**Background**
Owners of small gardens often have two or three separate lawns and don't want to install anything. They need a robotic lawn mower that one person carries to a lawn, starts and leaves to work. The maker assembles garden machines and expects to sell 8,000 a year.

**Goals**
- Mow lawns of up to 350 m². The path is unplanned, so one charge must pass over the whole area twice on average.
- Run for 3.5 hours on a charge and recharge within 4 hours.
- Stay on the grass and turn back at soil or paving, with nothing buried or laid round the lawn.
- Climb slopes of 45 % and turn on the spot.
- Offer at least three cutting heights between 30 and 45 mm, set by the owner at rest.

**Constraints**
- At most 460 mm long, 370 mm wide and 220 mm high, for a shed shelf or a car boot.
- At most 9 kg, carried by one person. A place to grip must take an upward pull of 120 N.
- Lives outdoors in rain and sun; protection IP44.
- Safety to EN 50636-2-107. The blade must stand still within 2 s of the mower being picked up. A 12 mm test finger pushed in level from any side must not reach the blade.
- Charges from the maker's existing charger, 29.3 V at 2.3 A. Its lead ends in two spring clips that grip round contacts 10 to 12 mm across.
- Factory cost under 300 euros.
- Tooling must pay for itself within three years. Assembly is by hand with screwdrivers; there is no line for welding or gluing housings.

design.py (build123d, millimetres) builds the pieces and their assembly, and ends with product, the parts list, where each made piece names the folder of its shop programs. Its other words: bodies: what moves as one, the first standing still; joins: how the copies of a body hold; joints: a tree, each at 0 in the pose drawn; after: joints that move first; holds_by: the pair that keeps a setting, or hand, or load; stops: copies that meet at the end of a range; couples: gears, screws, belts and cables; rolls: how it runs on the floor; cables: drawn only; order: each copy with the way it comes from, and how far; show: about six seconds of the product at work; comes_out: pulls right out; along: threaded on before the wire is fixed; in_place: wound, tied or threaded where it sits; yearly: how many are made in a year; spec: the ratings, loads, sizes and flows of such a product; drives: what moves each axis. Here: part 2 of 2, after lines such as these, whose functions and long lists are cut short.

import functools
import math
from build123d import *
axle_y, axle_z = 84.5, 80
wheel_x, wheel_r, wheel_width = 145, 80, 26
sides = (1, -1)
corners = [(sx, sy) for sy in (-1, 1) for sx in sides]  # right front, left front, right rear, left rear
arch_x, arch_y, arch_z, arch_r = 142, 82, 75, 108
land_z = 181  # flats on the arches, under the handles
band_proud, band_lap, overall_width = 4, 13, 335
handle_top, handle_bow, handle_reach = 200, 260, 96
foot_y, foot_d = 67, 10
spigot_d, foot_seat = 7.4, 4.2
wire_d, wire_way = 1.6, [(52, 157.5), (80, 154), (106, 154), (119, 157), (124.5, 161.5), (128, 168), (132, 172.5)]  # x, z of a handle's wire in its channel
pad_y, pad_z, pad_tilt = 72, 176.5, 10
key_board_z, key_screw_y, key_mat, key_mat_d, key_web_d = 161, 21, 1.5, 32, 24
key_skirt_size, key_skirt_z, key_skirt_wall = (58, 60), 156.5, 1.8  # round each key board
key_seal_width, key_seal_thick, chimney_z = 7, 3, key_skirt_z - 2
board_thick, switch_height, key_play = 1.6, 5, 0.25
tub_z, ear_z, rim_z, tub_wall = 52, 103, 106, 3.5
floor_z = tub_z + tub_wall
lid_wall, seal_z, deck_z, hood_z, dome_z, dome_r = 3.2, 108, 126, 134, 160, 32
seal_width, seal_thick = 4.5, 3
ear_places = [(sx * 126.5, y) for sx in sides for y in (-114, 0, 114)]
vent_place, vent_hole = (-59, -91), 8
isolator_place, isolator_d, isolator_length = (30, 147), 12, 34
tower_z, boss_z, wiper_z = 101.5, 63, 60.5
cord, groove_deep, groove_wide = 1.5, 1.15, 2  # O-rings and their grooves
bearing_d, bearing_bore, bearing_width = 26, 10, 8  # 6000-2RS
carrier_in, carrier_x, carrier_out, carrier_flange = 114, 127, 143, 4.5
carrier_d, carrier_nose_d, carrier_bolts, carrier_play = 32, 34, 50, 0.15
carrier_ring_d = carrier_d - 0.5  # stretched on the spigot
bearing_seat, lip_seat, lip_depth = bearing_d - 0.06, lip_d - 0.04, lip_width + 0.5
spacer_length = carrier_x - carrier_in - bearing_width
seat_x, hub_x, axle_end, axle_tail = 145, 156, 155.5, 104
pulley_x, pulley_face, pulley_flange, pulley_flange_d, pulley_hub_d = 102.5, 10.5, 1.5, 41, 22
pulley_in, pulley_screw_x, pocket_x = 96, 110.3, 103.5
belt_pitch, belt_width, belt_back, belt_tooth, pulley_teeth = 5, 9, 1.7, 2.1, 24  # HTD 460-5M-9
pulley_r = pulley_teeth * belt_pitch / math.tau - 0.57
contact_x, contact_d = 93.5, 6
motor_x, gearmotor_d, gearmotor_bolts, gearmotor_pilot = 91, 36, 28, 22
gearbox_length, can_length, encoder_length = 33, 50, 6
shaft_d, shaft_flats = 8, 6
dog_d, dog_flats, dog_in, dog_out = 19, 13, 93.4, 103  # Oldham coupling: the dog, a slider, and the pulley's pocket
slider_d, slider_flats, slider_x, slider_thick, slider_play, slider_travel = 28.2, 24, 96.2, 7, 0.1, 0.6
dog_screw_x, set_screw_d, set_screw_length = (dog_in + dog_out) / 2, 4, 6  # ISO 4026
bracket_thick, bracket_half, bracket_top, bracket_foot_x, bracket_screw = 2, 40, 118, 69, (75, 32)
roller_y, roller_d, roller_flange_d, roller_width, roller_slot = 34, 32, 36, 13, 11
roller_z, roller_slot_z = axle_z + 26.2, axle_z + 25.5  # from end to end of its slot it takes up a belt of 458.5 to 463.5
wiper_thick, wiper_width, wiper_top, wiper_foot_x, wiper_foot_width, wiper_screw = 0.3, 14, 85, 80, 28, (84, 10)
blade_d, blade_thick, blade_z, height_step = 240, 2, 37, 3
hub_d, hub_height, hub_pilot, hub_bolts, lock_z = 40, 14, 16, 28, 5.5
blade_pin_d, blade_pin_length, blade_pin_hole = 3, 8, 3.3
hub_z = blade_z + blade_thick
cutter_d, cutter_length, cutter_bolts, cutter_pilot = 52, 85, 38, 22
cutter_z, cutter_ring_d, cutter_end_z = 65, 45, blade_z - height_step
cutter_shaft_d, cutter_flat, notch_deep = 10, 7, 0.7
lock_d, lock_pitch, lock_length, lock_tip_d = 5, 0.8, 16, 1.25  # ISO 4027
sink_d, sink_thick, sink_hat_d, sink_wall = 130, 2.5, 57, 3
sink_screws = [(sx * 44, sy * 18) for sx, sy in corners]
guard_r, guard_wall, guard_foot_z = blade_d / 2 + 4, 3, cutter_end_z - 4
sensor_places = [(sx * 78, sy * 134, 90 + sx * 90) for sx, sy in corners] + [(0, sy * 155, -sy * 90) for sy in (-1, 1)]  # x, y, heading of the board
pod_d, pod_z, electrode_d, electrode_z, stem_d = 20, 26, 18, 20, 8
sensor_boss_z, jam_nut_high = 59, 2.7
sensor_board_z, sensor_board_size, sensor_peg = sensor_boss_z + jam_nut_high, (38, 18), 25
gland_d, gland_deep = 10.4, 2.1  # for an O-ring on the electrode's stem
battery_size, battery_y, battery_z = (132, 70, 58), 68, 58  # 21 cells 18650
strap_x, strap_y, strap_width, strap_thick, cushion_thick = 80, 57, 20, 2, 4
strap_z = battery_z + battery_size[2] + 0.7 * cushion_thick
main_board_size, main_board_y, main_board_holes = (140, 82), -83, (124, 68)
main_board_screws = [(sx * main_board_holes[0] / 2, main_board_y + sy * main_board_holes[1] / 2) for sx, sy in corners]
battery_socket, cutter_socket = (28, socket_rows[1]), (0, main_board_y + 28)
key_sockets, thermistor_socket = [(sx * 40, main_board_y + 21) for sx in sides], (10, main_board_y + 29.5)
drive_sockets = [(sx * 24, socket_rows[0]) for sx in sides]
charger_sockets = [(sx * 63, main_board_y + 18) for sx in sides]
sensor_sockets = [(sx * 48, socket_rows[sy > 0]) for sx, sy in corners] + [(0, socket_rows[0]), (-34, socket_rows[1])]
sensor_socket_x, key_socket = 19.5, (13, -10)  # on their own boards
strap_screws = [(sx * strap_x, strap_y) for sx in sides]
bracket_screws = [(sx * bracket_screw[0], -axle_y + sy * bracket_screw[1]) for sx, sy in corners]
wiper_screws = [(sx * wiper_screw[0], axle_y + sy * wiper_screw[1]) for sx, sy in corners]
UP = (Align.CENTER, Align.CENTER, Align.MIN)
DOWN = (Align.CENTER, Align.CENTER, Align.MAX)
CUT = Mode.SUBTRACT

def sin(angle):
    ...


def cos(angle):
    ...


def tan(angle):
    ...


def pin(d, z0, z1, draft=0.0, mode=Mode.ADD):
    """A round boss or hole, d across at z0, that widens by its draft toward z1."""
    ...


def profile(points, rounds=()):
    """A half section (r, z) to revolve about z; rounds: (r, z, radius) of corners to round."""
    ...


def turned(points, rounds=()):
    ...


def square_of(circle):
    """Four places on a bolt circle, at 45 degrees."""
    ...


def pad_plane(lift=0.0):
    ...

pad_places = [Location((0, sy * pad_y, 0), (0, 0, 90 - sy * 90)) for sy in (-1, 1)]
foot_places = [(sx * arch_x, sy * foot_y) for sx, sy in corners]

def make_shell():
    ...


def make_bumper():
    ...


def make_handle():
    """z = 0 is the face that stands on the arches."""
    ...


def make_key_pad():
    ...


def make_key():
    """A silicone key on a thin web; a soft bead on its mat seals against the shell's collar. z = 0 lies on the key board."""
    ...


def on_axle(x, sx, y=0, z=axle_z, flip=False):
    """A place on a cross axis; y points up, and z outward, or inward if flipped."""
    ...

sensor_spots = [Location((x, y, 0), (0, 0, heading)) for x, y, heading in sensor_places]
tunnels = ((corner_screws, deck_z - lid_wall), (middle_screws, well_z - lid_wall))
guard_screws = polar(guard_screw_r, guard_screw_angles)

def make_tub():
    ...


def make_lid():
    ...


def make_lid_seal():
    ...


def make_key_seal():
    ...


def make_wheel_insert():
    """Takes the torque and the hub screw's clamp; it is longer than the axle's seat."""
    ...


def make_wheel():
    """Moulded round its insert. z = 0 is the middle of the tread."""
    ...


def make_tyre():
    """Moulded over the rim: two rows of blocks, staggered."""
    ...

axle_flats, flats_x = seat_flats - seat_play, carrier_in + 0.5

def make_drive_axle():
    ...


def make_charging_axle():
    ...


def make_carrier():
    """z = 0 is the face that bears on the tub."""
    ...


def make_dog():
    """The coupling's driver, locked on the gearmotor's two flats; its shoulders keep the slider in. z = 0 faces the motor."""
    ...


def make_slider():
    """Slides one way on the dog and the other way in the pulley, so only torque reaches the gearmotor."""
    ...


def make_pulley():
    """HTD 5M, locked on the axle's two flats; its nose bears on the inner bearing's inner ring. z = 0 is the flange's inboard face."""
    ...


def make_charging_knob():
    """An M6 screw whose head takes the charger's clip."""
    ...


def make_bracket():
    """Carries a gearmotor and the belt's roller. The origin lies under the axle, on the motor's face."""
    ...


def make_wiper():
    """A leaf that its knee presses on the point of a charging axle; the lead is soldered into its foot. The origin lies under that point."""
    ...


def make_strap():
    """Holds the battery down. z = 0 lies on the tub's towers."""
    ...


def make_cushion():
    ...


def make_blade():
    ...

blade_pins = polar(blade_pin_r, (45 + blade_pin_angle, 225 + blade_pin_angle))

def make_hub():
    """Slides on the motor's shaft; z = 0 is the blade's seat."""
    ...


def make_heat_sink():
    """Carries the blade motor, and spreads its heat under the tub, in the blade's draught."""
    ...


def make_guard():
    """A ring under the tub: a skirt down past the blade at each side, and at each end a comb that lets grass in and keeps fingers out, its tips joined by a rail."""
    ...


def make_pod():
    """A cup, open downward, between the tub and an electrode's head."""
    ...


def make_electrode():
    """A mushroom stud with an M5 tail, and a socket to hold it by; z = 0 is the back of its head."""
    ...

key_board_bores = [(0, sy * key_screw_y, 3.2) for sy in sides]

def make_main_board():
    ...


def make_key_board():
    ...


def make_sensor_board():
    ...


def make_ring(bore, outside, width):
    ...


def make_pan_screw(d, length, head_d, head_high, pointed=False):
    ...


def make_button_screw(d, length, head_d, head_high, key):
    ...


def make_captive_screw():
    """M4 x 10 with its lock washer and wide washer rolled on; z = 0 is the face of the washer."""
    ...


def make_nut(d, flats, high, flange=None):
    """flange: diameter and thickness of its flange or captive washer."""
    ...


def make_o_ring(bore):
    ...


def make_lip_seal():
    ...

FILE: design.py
def make_gearmotor():
    r, back = gearmotor_d / 2, -gearbox_length - can_length
    with BuildPart() as case:
        revolve(profile([(shaft_d / 2 + 0.05, -8), (shaft_d / 2 + 0.05, 2), (gearmotor_pilot / 2, 2), (gearmotor_pilot / 2, 0), (r, 0), (r, -gearbox_length), (r - 0.4, -gearbox_length - 0.5),
                         (r - 0.4, back), (r - 3, back), (r - 3, back - encoder_length), (0, back - encoder_length), (0, -8)]), Axis.Z)
        with Locations(*square_of(gearmotor_bolts)):
            pin(3, 0, -6, mode=CUT)
    return case.part


def make_gearmotor_shaft():
    """Ordered with two flats, as long as the dog."""
    end = dog_out - 0.1 - motor_x
    with BuildPart() as shaft:
        revolve(profile([(0, -8), (shaft_d / 2, -8), (shaft_d / 2, end - 0.3), (shaft_d / 2 - 0.3, end), (0, end)]), Axis.Z)
        with Locations(*[(0, sy * (shaft_flats / 2 + 1), dog_in - motor_x) for sy in sides]):
            Box(shaft_d, 2, end, align=UP, mode=CUT)
    return shaft.part


def belt_loop(out):
    """The belt's path, out from the pulleys' rims: round both, and under the roller."""
    front, rear, roller = Vector(-axle_y, 0), Vector(axle_y, 0), Vector(roller_y - axle_y, roller_z - axle_z)
    span, r = pulley_r + belt_back + roller_d / 2, pulley_r + out
    ways = []
    for centre, turn in ((front, 1), (rear, -1)):
        reach = roller - centre
        ways.append(reach.normalized().rotate(Axis.Z, turn * math.degrees(math.acos(span / reach.length))))
    a, b = ways
    tangents = [front + a * r, roller - a * (span - r), roller - b * (span - r), rear + b * r, rear - (0, r), front - (0, r)]
    with BuildSketch() as loop:
        with BuildLine():
            for k, middle in ((0, roller - (a + b).normalized() * (span - r)), (2, rear + (r, 0)), (4, front - (r, 0))):
                Line(tangents[k], tangents[k + 1])
                ThreePointArc(tangents[k + 1], middle, tangents[(k + 2) % 6])
        make_face()
    return loop.sketch, [tangents[2:4], tangents[4:]]


def make_belt():
    """The origin lies midway between the axles."""
    (back, _), (root, _), (_, runs) = belt_loop(belt_back), belt_loop(0), belt_loop(1.45 - belt_tooth)
    with BuildPart() as belt:
        with BuildSketch(Plane.YZ):
            add(back)
            add(root, mode=CUT)
            for start, end in runs:  # teeth on the long runs only
                run = end - start
                with Locations(*[start + run.normalized() * belt_pitch * k for k in range(3, int(run.length / belt_pitch) - 2)]):
                    Circle(1.45)
        extrude(amount=belt_width / 2, both=True)
    return belt.part


def make_roller_stud():
    """z = 0 is the face that it is clamped by."""
    start = pulley_x - roller_width / 2 - motor_x - bracket_thick
    end = start + roller_width
    return turned([(0, -10), (3, -10), (3, 0), (7, 0), (7, start + 1.5), (4, start + 1.5), (4, end - 2), (6, end - 2), (6, end), (0, end)])


def make_roller_ring():
    """Its flanges guide the belt. z = 0 is the belt's middle."""
    r, flange, half = roller_d / 2, roller_flange_d / 2, roller_width / 2
    return turned([(7.5, -half), (flange, -half), (flange, 1.5 - half), (r, 1.5 - half), (r, half - 1.5), (flange, half - 1.5), (flange, half), (7.5, half),
                   (7.5, half - 2.05), (4.03, half - 2.05), (4.03, 1.55 - half), (7.5, 1.55 - half)])


def make_cutter_motor():
    """z = 0 is its face; the shaft points down."""
    r, bore = cutter_d / 2, cutter_shaft_d / 2 + 0.03
    with BuildPart() as case:
        revolve(profile([(bore, -3), (cutter_pilot / 2, -3), (cutter_pilot / 2, 0), (r, 0), (r, cutter_length), (10, cutter_length), (10, cutter_length + 3), (0, cutter_length + 3),
                         (0, cutter_length - 2), (bore, cutter_length - 2)], [(r, cutter_length, 3)]), Axis.Z)
        with Locations(*square_of(cutter_bolts)):
            pin(4, 0, 8, mode=CUT)
    return case.part


notch_x = cutter_flat - shaft_d / 2 - notch_deep
lock_cone = (lock_d - lock_tip_d) / 2


def make_cutter_shaft():
    """Tapped M4 at its end. The flat has a notch for each cutting height, and the shoulder stops the hub at the highest."""
    r, end, shoulder = shaft_d / 2 - 0.02, cutter_end_z - cutter_z, hub_z + hub_height + height_step - cutter_z
    notch_z = hub_z + lock_z - cutter_z
    with BuildPart() as shaft:
        revolve(profile([(0, end), (r - 0.3, end), (r, end + 0.3), (r, shoulder), (cutter_shaft_d / 2, shoulder), (cutter_shaft_d / 2, cutter_length - 2), (0, cutter_length - 2)]), Axis.Z)
        with Locations((cutter_flat - shaft_d / 2 + 1, 0, notch_z + height_step + lock_d)):
            Box(2, shaft_d, -end, align=DOWN, mode=CUT)
        with Locations(*[Location((notch_x, 0, notch_z + k * height_step), (0, 90, 0)) for k in (-1, 0, 1)]):
            pin(lock_tip_d, 0, notch_deep, 45, mode=CUT)
        pin(4, end, end + 6, mode=CUT)
    return shaft.part


def make_set_screw(d, length, tip_d, key):
    """z = 0 is its top face."""
    with BuildPart() as screw:
        revolve(profile([(0, -length), (tip_d / 2, -length), (d / 2, (d - tip_d) / 2 - length), (d / 2, 0), (0, 0)]), Axis.Z)
        with BuildSketch():
            RegularPolygon(key / 2, 6, major_radius=False)
        extrude(amount=-0.6 * d, mode=CUT)
    return screw.part


def make_v_ring():
    """5.5 wide when free, it is stretched on the shaft and fitted 4.5 wide, so its lip presses on the motor's face at z = 0."""
    r = 0.48 * cutter_shaft_d
    return turned([(r, -4.5), (r + 2.2, -4.5), (r + 3, -1.7), (r + 1.2, -1.7), (r + 3.6, -0.2), (r + 3.1, 0.3), (r, -1.1)])


def make_isolator():
    """A sealed fuse holder in the battery's plus line: with its cap taken out the mower is dead. z = 0 bears on the tub."""
    r = isolator_d / 2
    return turned([(0, -12), (r + 1, -12), (r + 1, -2), (r + 3, -2), (r + 3, 0), (r, 0), (r, 11), (r - 1, 11), (r - 1, isolator_length), (0, isolator_length)], [(r + 1, -12, 1)])


def make_battery():
    with BuildPart() as battery:
        Box(*battery_size, align=UP)
        fillet(battery.edges().filter_by(Axis.Y), 8)
    return battery.part


def make_vent():
    """z = 0 is the top of the lid."""
    r, flange = vent_hole / 2, vent_hole / 2 + 1.5
    with BuildPart() as vent:
        revolve(profile([(2, 2), (flange, 2), (flange, 0), (r, 0), (r, -lid_wall), (r + 0.7, -lid_wall), (r - 0.5, -lid_wall - 2), (2, -lid_wall - 2)], [(flange, 2, 1.2)]), Axis.Z)
        pin(5, 0.5, 1)  # the membrane
    return vent.part


def upside_down(x, y, z):
    return Location((x, y, z), (180, 0, 0))


if __name__ == "__main__":
    wheel, tyre, carrier, pulley, bumper, handle = make_wheel(), make_tyre(), make_carrier(), make_pulley(), make_bumper(), make_handle()
    drive_axle, charging_axle, bracket, wiper, knob = make_drive_axle(), make_charging_axle(), make_bracket(), make_wiper(), make_charging_knob()
    key_pad, key, key_board, pod, electrode, sensor_board = make_key_pad(), make_key(), make_key_board(), make_pod(), make_electrode(), make_sensor_board()
    gearmotor, gearmotor_shaft, belt, roller_stud, roller_ring = make_gearmotor(), make_gearmotor_shaft(), make_belt(), make_roller_stud(), make_roller_ring()
    outer_ring, inner_ring, lip_seal = make_ring(15.7, bearing_d, bearing_width), make_ring(bearing_bore, 15.1, bearing_width), make_lip_seal()
    board_screw, wiper_pan = make_pan_screw(2.9, 9.5, 5.5, 2.4, True), make_pan_screw(2.9, 6.5, 5.5, 2.4, True)
    case_screw, carrier_screw, lid_screw = [make_pan_screw(3.5, length, 6.6, 2.9, True) for length in (9.5, 13, 16)]
    shell_screw, m3_screw, m4_screw = make_pan_screw(4.2, 16, 8, 3.5, True), make_pan_screw(3, 6, 5.6, 2.4), make_pan_screw(4, 10, 8, 3.1)
    hub_screw, blade_screw, end_screw = make_button_screw(6, 12, 10.5, 3.3, 4), make_button_screw(5, 12, 9.5, 2.75, 3), make_button_screw(4, 6, 7.6, 2.2, 2.5)
    handle_screw, set_screw = make_captive_screw(), make_set_screw(set_screw_d, set_screw_length, 2.5, 2)
    hub_washer, spacer, blade_pin = make_ring(6.4, 18, 1.6), make_ring(bearing_bore + 0.2, 14, spacer_length), make_ring(1.8, blade_pin_d, blade_pin_length)
    lock_washer = make_ring(6.4, 11, 0.7)  # pressed flat, without its teeth
    roller_nut, jam_nut, sensor_nut = make_nut(6, 10, 6, (14.2, 1.1)), make_nut(5, 8, jam_nut_high), make_nut(5, 8, 5.3, (10, 0.6))
    carrier_ring, sensor_ring, tunnel_ring = make_o_ring(carrier_ring_d), make_o_ring(stem_d), make_o_ring(6)
    wheel_insert, dog, slider, key_seal = make_wheel_insert(), make_dog(), make_slider(), make_key_seal()

    axles = [(sx, sy * axle_y) for sx, sy in corners]
    front, rear = axles[:2], axles[2:]
    turn = {1: (0, 0, 0), -1: (0, 0, 180)}
    roller = (roller_y - axle_y, roller_z)
    bracket_out, board_top = motor_x + bracket_thick, key_board_z + board_thick
    assembly = Compound(children=[
        Location() * make_tub(),  # Tub
        Location() * make_lid(),  # Lid
        Location((0, 0, seal_z - seal_thick)) * make_lid_seal(),  # Lid seal
        Location() * make_shell(),  # Shell
        *[Location((0, 0, 0), turn[s]) * bumper for s in sides],  # Bumper
        *[Location((sx * arch_x, 0, land_z)) * handle for sx in sides],  # Handle
        *[upside_down(x, y, land_z - foot_seat) * handle_screw for x, y in foot_places],  # Handle screw
        *[place * pad_plane().location * key_pad for place in pad_places],  # Key pad
        *[place * Location((0, 0, board_top)) * key for place in pad_places],  # Key
        *[place * Location((0, 0, key_board_z)) * key_board for place in pad_places],  # Key board
        *[place * upside_down(0, y, key_board_z) * board_screw for place in pad_places for _, y, _ in key_board_bores],  # Key board screw
        *[place * Location((0, 0, chimney_z)) * key_seal for place in pad_places],  # Key seal
        *[on_axle(wheel_x, sx, y) * wheel for sx, y in axles],  # Wheel
        *[on_axle(wheel_x, sx, y) * tyre for sx, y in axles],  # Tyre
        *[on_axle(seat_x, sx, y) * wheel_insert for sx, y in axles],  # Wheel insert
        *[on_axle(hub_x, sx, y) * hub_washer for sx, y in axles],  # Hub washer
        *[on_axle(hub_x + 1.6, sx, y) * hub_screw for sx, y in front],  # Hub screw
        *[on_axle(hub_x + 1.6, sx, y) * lock_washer for sx, y in rear],  # Knob lock washer
        *[on_axle(hub_x + 2.3, sx, y) * knob for sx, y in rear],  # Charging knob
        *[on_axle(axle_end, sx, y) * drive_axle for sx, y in front],  # Drive axle
        *[on_axle(axle_end, sx, y) * charging_axle for sx, y in rear],  # Charging axle
        *[on_axle(carrier_x, sx, y) * carrier for sx, y in axles],  # Carrier
        *[on_axle(carrier_x - groove_deep / 2, sx, y) * carrier_ring for sx, y in axles],  # Carrier ring
        *[on_axle(carrier_x + carrier_flange, sx, y) * Location(at) * carrier_screw for sx, y in axles for at in square_of(carrier_bolts)],  # Carrier screw
        *[on_axle(x, sx, y) * outer_ring for x in (carrier_in, carrier_x) for sx, y in axles],  # Bearing outer ring
        *[on_axle(x, sx, y) * inner_ring for x in (carrier_in, carrier_x) for sx, y in axles],  # Bearing inner ring
        *[on_axle(carrier_out - lip_depth, sx, y) * lip_seal for sx, y in axles],  # Lip seal
        *[on_axle(carrier_x - spacer_length, sx, y) * spacer for sx, y in axles],  # Bearing spacer
        *[on_axle(pulley_in, sx, y) * pulley for sx, y in axles],  # Pulley
        *[Location((sx * pulley_screw_x, y, axle_z + axle_flats / 2 + set_screw_length)) * set_screw for sx, y in axles],  # Pulley screw
        *[on_axle(slider_x, sx, y) * slider for sx, y in front],  # Slider
        *[on_axle(dog_in, sx, y) * dog for sx, y in front],  # Dog
        *[Location((sx * dog_screw_x, y, axle_z + shaft_flats / 2 + set_screw_length)) * set_screw for sx, y in front],  # Dog screw
        *[Location((sx * pulley_x, 0, axle_z)) * belt for sx in sides],  # Belt
        *[on_axle(motor_x, sx, y) * gearmotor for sx, y in front],  # Gearmotor
        *[on_axle(motor_x, sx, y) * gearmotor_shaft for sx, y in front],  # Gearmotor shaft
        *[on_axle(bracket_out, sx, y) * Location(at) * m3_screw for sx, y in front for at in square_of(gearmotor_bolts)],  # Gearmotor screw
        *[Location((sx * motor_x, y, boss_z), turn[sx]) * bracket for sx, y in front],  # Bracket
        *[Location((x, y, boss_z + bracket_thick)) * case_screw for x, y in bracket_screws],  # Bracket screw
        *[on_axle(bracket_out, sx, *roller) * roller_stud for sx in sides],  # Roller stud
        *[on_axle(pulley_x, sx, *roller) * roller_ring for sx in sides],  # Roller ring
        *[on_axle(motor_x, sx, *roller, flip=True) * roller_nut for sx in sides],  # Roller nut
        *[Location((sx * contact_x, y, wiper_z), turn[sx]) * wiper for sx, y in rear],  # Wiper
        *[Location((x, y, wiper_z + wiper_thick)) * wiper_pan for x, y in wiper_screws],  # Wiper screw
        Location() * make_heat_sink(),  # Heat sink
        Location((0, 0, tub_z + groove_deep / 2)) * make_o_ring(sink_hat_d),  # Heat sink ring
        *[upside_down(x, y, tub_z - sink_thick) * carrier_screw for x, y in sink_screws],  # Heat sink screw
        Location((0, 0, cutter_z - groove_deep / 2)) * make_o_ring(cutter_ring_d),  # Blade motor ring
        Location((0, 0, cutter_z)) * make_cutter_motor(),  # Blade motor
        Location((0, 0, cutter_z)) * make_cutter_shaft(),  # Blade shaft
        *[upside_down(x, y, cutter_z - sink_wall) * m4_screw for x, y in square_of(cutter_bolts)],  # Blade motor screw
        Location((0, 0, cutter_z - 3)) * make_v_ring(),  # V-ring
        Location((0, 0, hub_z)) * make_hub(),  # Blade hub
        on_axle(notch_x + lock_length, 1, z=hub_z + lock_z) * make_set_screw(lock_d, lock_length, lock_tip_d, 2.5),  # Height screw
        *[Location((x, y, blade_z)) * blade_pin for x, y in blade_pins],  # Blade pin
        upside_down(0, 0, cutter_end_z) * make_ring(4.3, 12, 1),  # End washer
        upside_down(0, 0, cutter_end_z - 1) * end_screw,  # End screw
        Location((0, 0, blade_z), (0, 0, 45)) * make_blade(),  # Blade
        *[upside_down(x, y, blade_z) * blade_screw for x, y in square_of(hub_bolts)],  # Blade screw
        Location() * make_guard(),  # Blade guard
        *[upside_down(x, y, tub_z - guard_wall) * case_screw for x, y in guard_screws],  # Guard screw
        *[spot * Location((0, 0, pod_z)) * pod for spot in sensor_spots],  # Sensor pod
        *[spot * Location((0, 0, pod_z)) * electrode for spot in sensor_spots],  # Electrode
        *[spot * Location((0, 0, tub_z + gland_deep / 2)) * sensor_ring for spot in sensor_spots],  # Sensor ring
        *[spot * Location((0, 0, sensor_board_z)) * sensor_board for spot in sensor_spots],  # Sensor board
        *[spot * Location((0, 0, sensor_boss_z)) * jam_nut for spot in sensor_spots],  # Electrode nut
        *[spot * Location((0, 0, sensor_board_z + board_thick)) * sensor_nut for spot in sensor_spots],  # Sensor nut
        Location((0, battery_y, battery_z)) * make_battery(),  # Battery
        Location((*isolator_place, tub_z)) * make_isolator(),  # Isolator
        Location((*isolator_place, tub_z + groove_deep / 2)) * make_o_ring(isolator_d),  # Isolator ring
        Location((*isolator_place, floor_z)) * make_nut(isolator_d, 15, 3),  # Isolator nut
        Location((0, strap_y, strap_z - cushion_thick)) * make_cushion(),  # Cushion
        Location((0, strap_y, tower_z)) * make_strap(),  # Battery strap
        *[Location((x, y, tower_z + strap_thick)) * case_screw for x, y in strap_screws],  # Strap screw
        Location((0, main_board_y, tower_z)) * make_main_board(),  # Main board
        *[Location((x, y, tower_z + board_thick)) * board_screw for x, y in main_board_screws],  # Main board screw
        Location((*vent_place, hood_z)) * make_vent(),  # Vent
        *[Location((x, y, seal_z + lid_wall)) * lid_screw for x, y in ear_places],  # Lid screw
        *[Location((x, y, top - groove_deep / 2)) * tunnel_ring for places, top in tunnels for x, y in places],  # Tunnel ring
        *[upside_down(x, y, top - 4) * shell_screw for places, top in tunnels for x, y in places],  # Shell screw
    ])


def copies(name, *numbers):
    return [f"{name}-{n}" for n in numbers]


def every(name, count):
    return copies(name, *range(1, count + 1))


def made(folder, material, finish, **more):
    return {"folder": folder, "material": material, "finish": finish, **more}


def thread(male, d, pitch, start, end):
    return {"male": male, "d": d, "pitch": pitch, "from": list(start), "to": list(end)}


def put(names, way, travel):
    return {"put": [names] if isinstance(names, str) else names, "from": list(way), "travel": travel}


def cable(d, finish, *route):
    """A lead on the chassis, straight from corner to corner and bent round each at three diameters."""
    points = [Vector(*point) for point in route]
    ways = [(b - a).normalized() for a, b in zip(points, points[1:])]
    through = [(points[0], ways[0])]
    for corner, before, after in zip(points[1:], ways, ways[1:]):
        back = 3 * d * tan(before.get_angle(after) / 2)
        through += [(corner - before * back, before), (corner + after * back, after)]
    return {"d": d, "finish": finish, "through": [["chassis", [round(c, 2) for c in at], [round(c, 3) for c in way]] for at, way in [*through, (points[-1], ways[-1])]]}


ABOVE, BELOW = (0, 0, 1), (0, 0, -1)
wheel_names = ["right front wheel", "left front wheel", "right rear wheel", "left rear wheel"]
axle_names = ["Drive axle-1", "Drive axle-2", "Charging axle-1", "Charging axle-2"]
roller_names = ["right roller", "left roller"]
gearmotor_name = "geared DC motor 36 mm 24 V 12 W 100:1 with Hall encoder"
cutter_name = "DC motor 52 mm 24 V 80 W 4000 rpm on two ball bearings, with thermistor"
bearing_name = "sealed ball bearing 6000-2RS 10 x 26 x 8"
roller_name = "flanged belt idler 32 x 13 on a ball bearing, with M6 stud"
lock_turn, lock_out = 450, 7000


board_z = tower_z + board_thick
plug_z, plug_high = board_z + 4, {"PH": 8, "XH": 9.8, "VH": 16.5}  # JST plugs, mated
gangway_x = battery_size[0] / 2 + 4  # between the battery and the strap's towers
battery_front, battery_back = battery_y - battery_size[1] / 2, battery_y + battery_size[1] / 2


def into_socket(socket, run, series, d):
    """Along y over the board's edge, and down into a socket; the bend ends above the plug."""
    (x, y), z = socket, board_z + plug_high[series] + 3 * d
    return [(x, y + run, z), (x, y, z), (x, y, plug_z)]


def battery_lead():
    (x, y), z = battery_socket, plug_z + 1
    return cable(5, "red PVC", (x + 18, battery_front, z), (x + 18, 5, z), (x, y + 24, z), (x, y + 7, z))


def isolator_lead(drop):
    (x, y), z = isolator_place, tub_z + isolator_length - drop
    return cable(2.8, "red PVC", (x, battery_back, z), (x, y - isolator_d / 2 + 1, z))


def cutter_lead(sx):
    x, y = sx * 2, cutter_socket[1]
    return cable(2.2, "black PVC" if sx > 0 else "red PVC", *into_socket((x, y), -y - cutter_d / 2, "VH", 2.2))


def thermistor_lead():
    x, y = thermistor_socket
    return cable(2.4, "grey PVC", *into_socket((x, y), -y - math.sqrt(cutter_d**2 / 4 - x**2), "PH", 2.4))


def sensor_lead(place, socket):
    x, y, heading = place
    x, y, z = x + sensor_socket_x * cos(heading), y + sensor_socket_x * sin(heading), sensor_board_z + board_thick + 4
    if y < 0:
        return cable(3.4, "grey PVC", (x, y, z), (x, y, axle_z), (socket[0], socket[1] - 21, tower_z), *into_socket(socket, -21, "PH", 3.4))
    side, high = math.copysign(gangway_x, socket[0]), 85 if abs(x) > 1 else 92
    return cable(3.4, "grey PVC", (x, y, z), (x, y, high), (side, battery_back + 11, high), (side, battery_front - 11, high), *into_socket(socket, 35, "PH", 3.4))


def drive_lead(sx, socket):
    encoder = (sx * (motor_x - gearbox_length - can_length - encoder_length / 2), 3 - axle_y - gearmotor_d / 2, axle_z)
    return cable(4, "black PVC", encoder, (socket[0], socket[1] - 24.5, axle_z), *into_socket(socket, -24.5, "XH", 4))


def wiper_lead(sx, socket):
    x, high = sx * wiper_screw[0], 78
    way = [(x, axle_y, wiper_z + wiper_thick), (x, axle_y, high), (sx * gangway_x, axle_y - 9, high), (sx * gangway_x, -8, high)]
    return cable(2, "red PVC" if sx > 0 else "black PVC", *way, *into_socket(socket, 29, "XH", 2))


def key_lead(sx, socket):
    """Up a chimney to a key board; a loop that stays in the chimney lets the shell be lifted and unplugged."""
    x, y = sx * key_socket[0], -sx * (pad_y + key_socket[1])
    z, top = board_z + plug_high["PH"] + 12, key_board_z - 17
    front = [(*socket, z), (socket[0], -94, z), (-15, -94, 129), (-15, y, top)]
    rear = [(*socket, 126), (-35, -30, 126), (-35, 36, 126), (-14, 56, 126), (-14, 92, 132), (14, 92, 137), (14, y, top)]
    return cable(4, "grey PVC", (*socket, plug_z), *(front if sx > 0 else rear), (x, y, top), (x, y, key_board_z - 4))


def handle_lead(s):
    """From a key board, out over its seal, and along its channel in the shell to an eyelet on the handle's screw."""
    y, z = pad_y + key_socket[1], key_skirt_z + wire_d / 2 + 0.1
    way = [(key_socket[0] + 2, y, z), (36, y, z), (44, foot_y, z), *[(x, foot_y, z) for x, z in wire_way], (arch_x - 5, foot_y, land_z - foot_seat - 1.8)]
    return cable(wire_d, "yellow PVC", *[(s * x, s * y, z) for x, y, z in way])


def axle_unit(n, sx):
    """A carrier with its bearings, axle and seals, built aside. The axle is pressed in against the inner bearing's inner ring; the spacer passes that force on, so the balls take none."""
    out, inward = (sx, 0, 0), (-sx, 0, 0)
    return {"group": f"axle unit {n}", "steps": [
        {"put": [f"Carrier-{n}"]},
        put([f"Bearing outer ring-{n}", f"Bearing inner ring-{n}"], inward, 15), put(f"Bearing spacer-{n}", out, 25),
        put([f"Bearing outer ring-{n + 4}", f"Bearing inner ring-{n + 4}"], out, 25),
        put(axle_names[n - 1], out, 70), put(f"Lip seal-{n}", out, 30), put(f"Carrier ring-{n}", inward, 40)]}


def drive_side(n, sx):
    """One side: the rear axle; the gearmotor on its pegs, with coupling, pulley and belt; the front axle; the rear pulley; the wiper."""
    out, inward = (sx, 0, 0), (-sx, 0, 0)
    screws = lambda name, k: copies(name, *range(4 * k - 3, 4 * k + 1))
    return [
        axle_unit(n + 2, sx), put(f"@axle unit {n + 2}", out, 60), put(screws("Carrier screw", n + 2), out, 18),
        {"group": f"drive {n}", "steps": [
            {"put": [f"Bracket-{n}"]}, put([f"Gearmotor-{n}", f"Gearmotor shaft-{n}"], inward, 20), put(screws("Gearmotor screw", n), out, 12),
            put(f"Dog-{n}", out, 15), put(f"Dog screw-{n}", ABOVE, 12), put(f"Slider-{n}", out, 15), put(f"Pulley-{n}", out, 15),
            put([f"Roller stud-{n}", f"Roller ring-{n}"], out, 30), put(f"Roller nut-{n}", inward, 15)]},
        put(f"@drive {n}", ABOVE, 70), put(copies("Bracket screw", n, n + 2), ABOVE, 70),
        {"put": [f"Belt-{n}"], "in_place": "wound"},  # an endless belt, which comes in hanging on the front pulley
        axle_unit(n, sx), put(f"@axle unit {n}", out, 50), put(screws("Carrier screw", n), out, 18),
        {"put": [f"Pulley-{n + 2}"], "path": [[-sx * (carrier_in - contact_x + 0.5), 0, 0], [0, 0, 60]]}, put(copies("Pulley screw", n, n + 2), ABOVE, 40),
        put(f"Wiper-{n}", ABOVE, 60), put(copies("Wiper screw", n, n + 2), ABOVE, 15)]


product = {
    "name": "Robotic lawn mower",
    "yearly": 8000,
    "pieces": {
        "Shell": made("shell", "ASA", "#f3e2b8 plastic"),
        "Bumper": made("bumper", "rubber EPDM", "black rubber"),
        "Handle": made("handle", "zinc", "chrome"),
        "Key pad": made("key_pad", "PET", "#b5dcae plastic"),
        "Key": made("key", "silicone", "#e0607a plastic"),
        "Key board": made("key_board", "FR4", "green"),
        "Tub": made("tub", "PP-GF30", "black plastic"),
        "Lid": made("lid", "PP-GF30", "black plastic"),
        "Lid seal": made("lid_seal", "foam", "grey foam"),
        "Key seal": made("key_seal", "foam", "grey foam"),
        "Wheel insert": made("wheel_insert", "sintered stainless steel", "stainless steel"),
        "Wheel": made("wheel", "PP-GF30", "black plastic"),
        "Tyre": made("tyre", "TPE", "black rubber"),
        "Drive axle": made("drive_axle", "stainless steel 303", "stainless steel"),
        "Charging axle": made("charging_axle", "stainless steel 303", "stainless steel"),
        "Charging knob": made("charging_knob", "stainless steel 304", "stainless steel", threads=[thread(True, 6, 1, (0, 0, -1), (0, 0, -12))]),
        "Carrier": made("carrier", "PA6-GF30", "black plastic"),
        "Pulley": made("pulley", "sintered steel", "blackened steel"),
        "Dog": made("dog", "sintered steel", "blackened steel"),
        "Slider": made("slider", "sintered steel", "steel"),
        "Bracket": made("bracket", "galvanised steel DX51D", "zinc steel"),
        "Wiper": made("wiper", "phosphor bronze", "silver", flexible=True),
        "Blade hub": made("blade_hub", "aluminium 6061-T6", "aluminium"),
        "Blade": made("blade", "stainless steel 420", "stainless steel"),
        "Blade guard": made("blade_guard", "PP", "black plastic"),
        "Heat sink": made("heat_sink", "aluminium A380", "aluminium"),
        "Sensor pod": made("sensor_pod", "ASA", "black plastic"),
        "Electrode": made("electrode", "stainless steel 304", "stainless steel"),
        "Sensor board": made("sensor_board", "FR4", "green"),
        "Main board": made("main_board", "FR4", "green"),
        "Battery strap": made("battery_strap", "galvanised steel DX51D", "zinc steel"),
        "Cushion": made("cushion", "foam", "grey foam"),
        "Gearmotor": {"bought": gearmotor_name, "material": "steel", "finish": "zinc steel", "grams": 420, "threads": [thread(False, 3, 0.5, (x, y, 0), (x, y, -6)) for x, y in square_of(gearmotor_bolts)]},
        "Gearmotor shaft": {"bought": gearmotor_name, "material": "steel", "finish": "steel", "grams": 10},
        "Blade motor": {"bought": cutter_name, "material": "steel", "finish": "zinc steel", "grams": 760, "threads": [thread(False, 4, 0.7, (x, y, 0), (x, y, 8)) for x, y in square_of(cutter_bolts)]},
        "Blade shaft": {"bought": cutter_name, "material": "steel", "finish": "steel", "grams": 64, "threads": [thread(False, 4, 0.7, (0, 0, cutter_end_z - cutter_z), (0, 0, cutter_end_z - cutter_z + 6))]},
        "Battery": {"bought": "lithium-ion battery pack 7S3P 25.2 V 6.9 Ah with protection board, thermistor and 10 A fuse", "material": "PVC", "finish": "#1f6fd0 plastic", "grams": 1100},
        "Isolator": {"bought": "panel fuse holder IP67 M12 with removable cap and 10 A fuse", "material": "PA6", "finish": "red plastic", "grams": 9, "threads": [thread(True, isolator_d, 1, (0, 0, 2), (0, 0, 11))]},
        "Isolator nut": {"bought": "panel nut M12 x 1", "material": "PA6", "finish": "black plastic", "grams": 1, "threads": [thread(False, isolator_d, 1, (0, 0, 0), (0, 0, 3))]},
        "Belt": {"bought": "toothed belt HTD 460-5M-9", "material": "rubber CR", "finish": "black rubber", "grams": 16},
        "Roller stud": {"bought": roller_name, "material": "steel", "finish": "steel", "grams": 14, "threads": [thread(True, 6, 1, (0, 0, -1), (0, 0, -10))]},
        "Roller ring": {"bought": roller_name, "material": "acetal (POM)", "finish": "black plastic", "grams": 22},
        "Bearing outer ring": {"bought": bearing_name, "material": "steel", "finish": "steel", "grams": 14},
        "Bearing inner ring": {"bought": bearing_name, "material": "steel", "finish": "steel", "grams": 5},
        "Lip seal": {"bought": "shaft seal DIN 3760 12 x 28 x 7 NBR", "material": "rubber NBR", "finish": "black rubber", "grams": 5},
        "V-ring": {"bought": "V-ring seal VA-10 NBR", "material": "rubber NBR", "finish": "black rubber", "grams": 1},
        "Vent": {"bought": "push-in membrane vent 8 mm", "material": "rubber EPDM", "finish": "grey rubber", "grams": 1},
        "Blade motor ring": {"bought": "ORING 45x1.5"},
        "Heat sink ring": {"bought": "ORING 57x1.5"},
        "Carrier ring": {"bought": "ORING 31.5x1.5"},
        "Isolator ring": {"bought": "ORING 12x1.5"},
        "Sensor ring": {"bought": "ORING 8x1.5"},
        "Tunnel ring": {"bought": "ORING 6x1.5"},
        "Bearing spacer": {"bought": "ground bearing spacer 10 x 14 x 5", "material": "steel", "finish": "steel"},
        **{name: {"bought": size, "material": "stainless steel 304", "finish": "stainless steel"} for name, size in {
            "Hub washer": "washer ISO 7093 6 A2", "End washer": "washer ISO 7093 4 A2", "Knob lock washer": "serrated lock washer DIN 6798 A6.4 A2", "Blade pin": "spring pin ISO 8752 3 x 8 A2"}.items()},
        "Roller nut": {"bought": "serrated flange nut DIN 6923 M6", "material": "steel", "finish": "zinc steel", "threads": [thread(False, 6, 1, (0, 0, 0), (0, 0, 6))]},
        "Electrode nut": {"bought": "ISO4035 M5"},
        "Sensor nut": {"bought": "hexagon nut M5 with captive toothed washer", "material": "steel", "finish": "zinc steel", "threads": [thread(False, 5, 0.8, (0, 0, 0.6), (0, 0, 5.3))]},
        "Handle screw": {"bought": "pan head screw M4 x 10 A2 with captive washer and lock washer", "material": "stainless steel 304", "finish": "stainless steel", "threads": [thread(True, 4, 0.7, (0, 0, 0), (0, 0, -8.5))]},
        "Height screw": {"bought": "cone point set screw ISO 4027 M5 x 16 A2 with locking patch", "material": "stainless steel 304", "finish": "stainless steel",
                         "threads": [thread(True, lock_d, lock_pitch, (0, 0, 0), (0, 0, lock_cone - lock_length))]},
        **{name: {"bought": "ISO4026 M4x6 with locking patch"} for name in ("Pulley screw", "Dog screw")},
        **{name: {"bought": f"{size} A2 with locking patch", "finish": "stainless steel"} for name, size in {
            "Hub screw": "ISO7380 M6x12", "Blade screw": "ISO7380 M5x12", "End screw": "ISO7380 M4x6", "Blade motor screw": "ISO7045 M4x10", "Gearmotor screw": "ISO7045 M3x6"}.items()},
        **{name: {"bought": f"{size} A2", "finish": "stainless steel"} for name, size in {
            "Shell screw": "TAPPING 4.2x16", "Lid screw": "TAPPING 3.5x16", "Carrier screw": "TAPPING 3.5x13", "Bracket screw": "TAPPING 3.5x9.5", "Strap screw": "TAPPING 3.5x9.5",
            "Heat sink screw": "TAPPING 3.5x13", "Guard screw": "TAPPING 3.5x9.5", "Main board screw": "TAPPING 2.9x9.5", "Key board screw": "TAPPING 2.9x9.5", "Wiper screw": "TAPPING 2.9x6.5"}.items()},
    },
    "bodies": {
        "chassis": ["Tub-1"],
        **{name: [axle_names[n - 1], *[f"{piece}-{n}" for piece in ("Wheel", "Wheel insert", "Tyre", "Hub washer", "Pulley", "Pulley screw", "Bearing spacer")], *copies("Bearing inner ring", n, n + 4),
                  *([f"{piece}-{n}" for piece in ("Hub screw", "Gearmotor shaft", "Dog", "Dog screw", "Slider")] if n < 3 else [f"Charging knob-{n - 2}", f"Knob lock washer-{n - 2}"])]
           for n, name in enumerate(wheel_names, 1)},
        **{name: [f"Roller ring-{n}"] for n, name in enumerate(roller_names, 1)},
        "spindle": ["Blade shaft-1", "V-ring-1", "End washer-1", "End screw-1"],
        "cutter": ["Blade hub-1", "Blade-1", *every("Blade screw", 4), *every("Blade pin", 2)],
        "height screw": ["Height screw-1"],
    },
    "joins": [
        *[[f"Bearing outer ring-{n + k}", f"Carrier-{n}", "press"] for n in range(1, 5) for k in (0, 4)],
        *[[f"Bearing inner ring-{n + k}", axle_names[n - 1], "press"] for n in range(1, 5) for k in (0, 4)],
        *[[f"Lip seal-{n}", f"Carrier-{n}", "press"] for n in range(1, 5)],
        *[[f"Wheel-{n}", f"Wheel insert-{n}", "overmould"] for n in range(1, 5)],
        *[[f"Tyre-{n}", f"Wheel-{n}", "overmould"] for n in range(1, 5)],
        *[[f"Blade pin-{n}", "Blade hub-1", "press"] for n in (1, 2)],
        *[[f"Bumper-{n}", "Shell-1", "snap"] for n in (1, 2)],
        *[[f"Key pad-{n}", "Shell-1", "glue"] for n in (1, 2)],
        *[[name, "Lid-1", "press"] for name in ("Lid seal-1", *every("Key seal", 2))],
        ["Vent-1", "Lid-1", "snap"], ["Cushion-1", "Battery strap-1", "glue"], ["V-ring-1", "Blade shaft-1", "press"],
    ],
    "joints": [
        *[{"name": name, "type": "hinge", "on": "chassis", "moves": name, "at": [sx * carrier_x, sy * axle_y, axle_z], "axis": [1, 0, 0]} for name, (sx, sy) in zip(wheel_names, corners)],
        *[{"name": name, "type": "hinge", "on": "chassis", "moves": name, "at": [sx * pulley_x, roller_y - axle_y, roller_z], "axis": [1, 0, 0]} for name, sx in zip(roller_names, sides)],
        {"name": "blade", "type": "hinge", "on": "chassis", "moves": "spindle", "at": [0, 0, cutter_z], "axis": [0, 0, 1]},
        # Three heights, 34, 37 and 40: the height screw's cone draws the hub into one of three notches; the end washer and the shaft's shoulder stop it
        {"name": "cutting height", "type": "slide", "on": "spindle", "moves": "cutter", "at": [0, 0, hub_z + lock_z], "axis": [0, 0, 1], "range": [-height_step, height_step],
         "after": {"height lock": lock_turn}, "holds_by": ["Height screw-1", "Blade shaft-1"]},
        {"name": "height lock", "type": "screw", "on": "cutter", "moves": "height screw", "at": [hub_d / 4, 0, hub_z + lock_z], "axis": [1, 0, 0], "pitch": lock_pitch, "range": [0, lock_out], "comes_out": True},
    ],
    "stops": [{"joint": "cutting height", "at": -height_step, "between": ["Blade hub-1", "End washer-1"]},
              {"joint": "cutting height", "at": height_step, "between": ["Blade hub-1", "Blade shaft-1"]}],
    "couples": [
        *[{"follows": wheel_names[n + 1], "drive": wheel_names[n - 1], "between": copies("Pulley", n + 2, n), "belt": f"Belt-{n}"} for n in (1, 2)],
        *[{"follows": roller_names[n - 1], "drive": wheel_names[n - 1], "between": [f"Roller ring-{n}", f"Pulley-{n}"], "belt": f"Belt-{n}", "crossed": True} for n in (1, 2)],
    ],

    "drives": [
        *[{"joint": wheel_names[n - 1], "by": [f"Gearmotor-{n}", f"Gearmotor shaft-{n}"], "rated": 2.2, "peak": 3.7, "speed": 192} for n in (1, 2)],
        {"joint": "blade", "by": ["Blade motor-1", "Blade shaft-1"], "rated": 0.19, "peak": 0.45, "speed": 24000},
    ],
    "rolls": {"along": [0, -1, 0], "wheels": [[name, f"Tyre-{n}"] for n, name in enumerate(wheel_names, 1)]},
    # Rails: battery 25.2 V, through the isolator under the tub and a 10 A fuse, feeds the three motor drivers and a standby 5 V for the rear key and the gate driver.
    # The rear key or the charger closes a MOSFET, which the controller then holds; behind it a step-down converter gives 3.3 V, 0.5 A, to logic and sensors.
    # Charger: 29.3 V, 2.3 A, through the rear hubs, axles and wipers, a 4 A fuse, a two-way clamp, a MOSFET and a diode that keeps the hubs dead while mowing and blocks a reversed lead.
    #   The controller closes that MOSFET only with the pack between 0 and 45 C and the charger under 30 V, and opens it when the pack is full.
    # Blade motor (0.054 N m/A, 0.31 ohm, 0.037 N m of friction): a relay with 30 A contacts and a MOSFET with a shunt, 4.2 A rated and held to 9 A, two wires of 0.75 mm2, and two cores to its thermistor.
    #   At rest the relay shorts it through 0.82 ohm: 20 A at first, and a stop from 4000 rpm in 1.1 s. The controller reads the contact back before each start.
    # Wheel motors: a bridge DRV8870 each, 0.7 A rated and held to 1.1 A, six cores with the Hall encoder's; the bridge shorts a motor to brake it.
    #   Each bridge's shunt goes to the controller, which takes a rise in current, or a knock at the accelerometer, for an obstacle.
    # Six grass sensors: three cores each, to a timer channel each. Two key boards: six cores each, with key, lights, buzzer and the handle's touch.
    # Stop: either key, either handle, or the accelerometer's alarm (jolted upward, tilted past 35 degrees) clears a latch, which drops the relay, blocks the blade's MOSFET and brakes both bridges.
    #   Only a new start sets it again. The controller also stops the blade when all three sensors of one end lose the grass, as they do when the mower is lifted.
    # Each lead ends in a keyed plug, an eyelet under a handle's screw, or a soldered joint at a wiper; plugs and eyelets are left undrawn
    "cables": [
        battery_lead(), isolator_lead(3), isolator_lead(13), *[cutter_lead(sx) for sx in sides], thermistor_lead(),
        *[drive_lead(sx, socket) for sx, socket in zip(sides, drive_sockets)],
        *[wiper_lead(sx, socket) for sx, socket in zip(sides, charger_sockets)],
        *[sensor_lead(place, socket) for place, socket in zip(sensor_places, sensor_sockets)],
        *[key_lead(sx, socket) for sx, socket in zip(sides, key_sockets)],
        *[handle_lead(s) for s in sides],
    ],
    "order": [
        {"put": ["Tub-1"]},
        *[step for n in range(1, 7) for step in (  # a hexagon bit carries the electrode up, and holds it against its nuts
            {"group": f"sensor {n}", "steps": [{"put": [f"Electrode-{n}"]}, put(f"Sensor pod-{n}", ABOVE, 50), put(f"Sensor ring-{n}", ABOVE, 25)]},
            put(f"@sensor {n}", BELOW, 25), put(f"Electrode nut-{n}", ABOVE, 15), put(f"Sensor board-{n}", ABOVE, 60), put(f"Sensor nut-{n}", ABOVE, 15))],
        {"group": "isolator", "steps": [{"put": ["Isolator-1"]}, put("Isolator ring-1", ABOVE, 40)]}, put("@isolator", BELOW, 40), put("Isolator nut-1", ABOVE, 35),
        *drive_side(1, 1), *drive_side(2, -1),
        {"group": "cutter drive", "steps": [
            {"put": ["Heat sink-1"]}, put("Heat sink ring-1", ABOVE, 20), put("Blade motor ring-1", ABOVE, 10), put(["Blade motor-1", "Blade shaft-1"], ABOVE, 40),
            put(every("Blade motor screw", 4), BELOW, 25), put("V-ring-1", BELOW, 35)]},
        put("@cutter drive", BELOW, 140), put(every("Heat sink screw", 4), BELOW, 20), put("Blade guard-1", BELOW, 40), put(every("Guard screw", 6), BELOW, 20),
        put("Battery-1", ABOVE, 70),
        {"group": "strap", "steps": [{"put": ["Battery strap-1"]}, put("Cushion-1", BELOW, 25)]}, put("@strap", ABOVE, 30), put(every("Strap screw", 2), ABOVE, 15),
        put("Main board-1", ABOVE, 60), put(every("Main board screw", 4), ABOVE, 15), put(every("Tunnel ring", 6), ABOVE, 20),
        {"group": "lid", "steps": [{"put": ["Lid-1"]}, put("Lid seal-1", BELOW, 15), put([*every("Key seal", 2), "Vent-1"], ABOVE, 10)]},
        put("@lid", ABOVE, 60), put(every("Lid screw", 6), ABOVE, 20),
        *[step for n, (sx, sy) in enumerate(corners, 1) for step in (
            {"group": f"wheel {n}", "steps": [{"put": [f"Wheel insert-{n}"]}, put(f"Wheel-{n}", (sx, 0, 0), 15), {"put": [f"Tyre-{n}"], "in_place": "poured"}]},  # each is injected round the last, in its own mould
            put(f"@wheel {n}", (sx, 0, 0), 30), put(f"Hub washer-{n}", (sx, 0, 0), 10),
            *[put(name, (sx, 0, 0), 20) for name in ([f"Hub screw-{n}"] if sy < 0 else [f"Knob lock washer-{n - 2}", f"Charging knob-{n - 2}"])])],
        {"group": "shell", "steps": [
            {"put": ["Shell-1"]}, put("Bumper-1", (0, -1, 0), 50), put("Bumper-2", (0, 1, 0), 50),
            put(every("Handle", 2), ABOVE, 15), put(every("Handle screw", 4), BELOW, 30),
            put(every("Key pad", 2), ABOVE, 15), put(every("Key", 2), BELOW, 40), put(every("Key board", 2), BELOW, 40), put(every("Key board screw", 4), BELOW, 20)]},
        put("@shell", ABOVE, 130), put(every("Shell screw", 6), BELOW, 90),
        {"group": "hub", "steps": [{"put": ["Blade hub-1"]}, put(every("Blade pin", 2), BELOW, 12)]},
        put("@hub", BELOW, 25), put("Height screw-1", (1, 0, 0), 22), put("End washer-1", BELOW, 15), put("End screw-1", BELOW, 15),
        put("Blade-1", BELOW, 30), put(every("Blade screw", 4), BELOW, 20),
    ],
    "show": [
        {"move": {"height lock": lock_turn}, "seconds": 0.3},
        {"move": {"cutting height": -height_step}, "seconds": 0.4},
        {"move": {"height lock": 0}, "seconds": 0.3},
        {"move": {"blade": 1080}, "seconds": 0.8, "steady": True},
        {"move": {"blade": 4320, "roll": 530}, "seconds": 2, "steady": True},
        {"move": {"blade": 7560, "roll": 0}, "seconds": 2, "steady": True},
    ],
    "spec": {
        "size": [overall_width, 410, handle_top], "grams": 7900, "volts": 25.2, "watts": 50, "run_hours": 3.5, "ip": 44,
        "loads": [{"on": "Handle-1", "newtons": 120, "way": list(ABOVE), "at": [arch_x, 0, handle_top]}, {"joint": wheel_names[0], "newton_metres": 3.7}],
    },
}
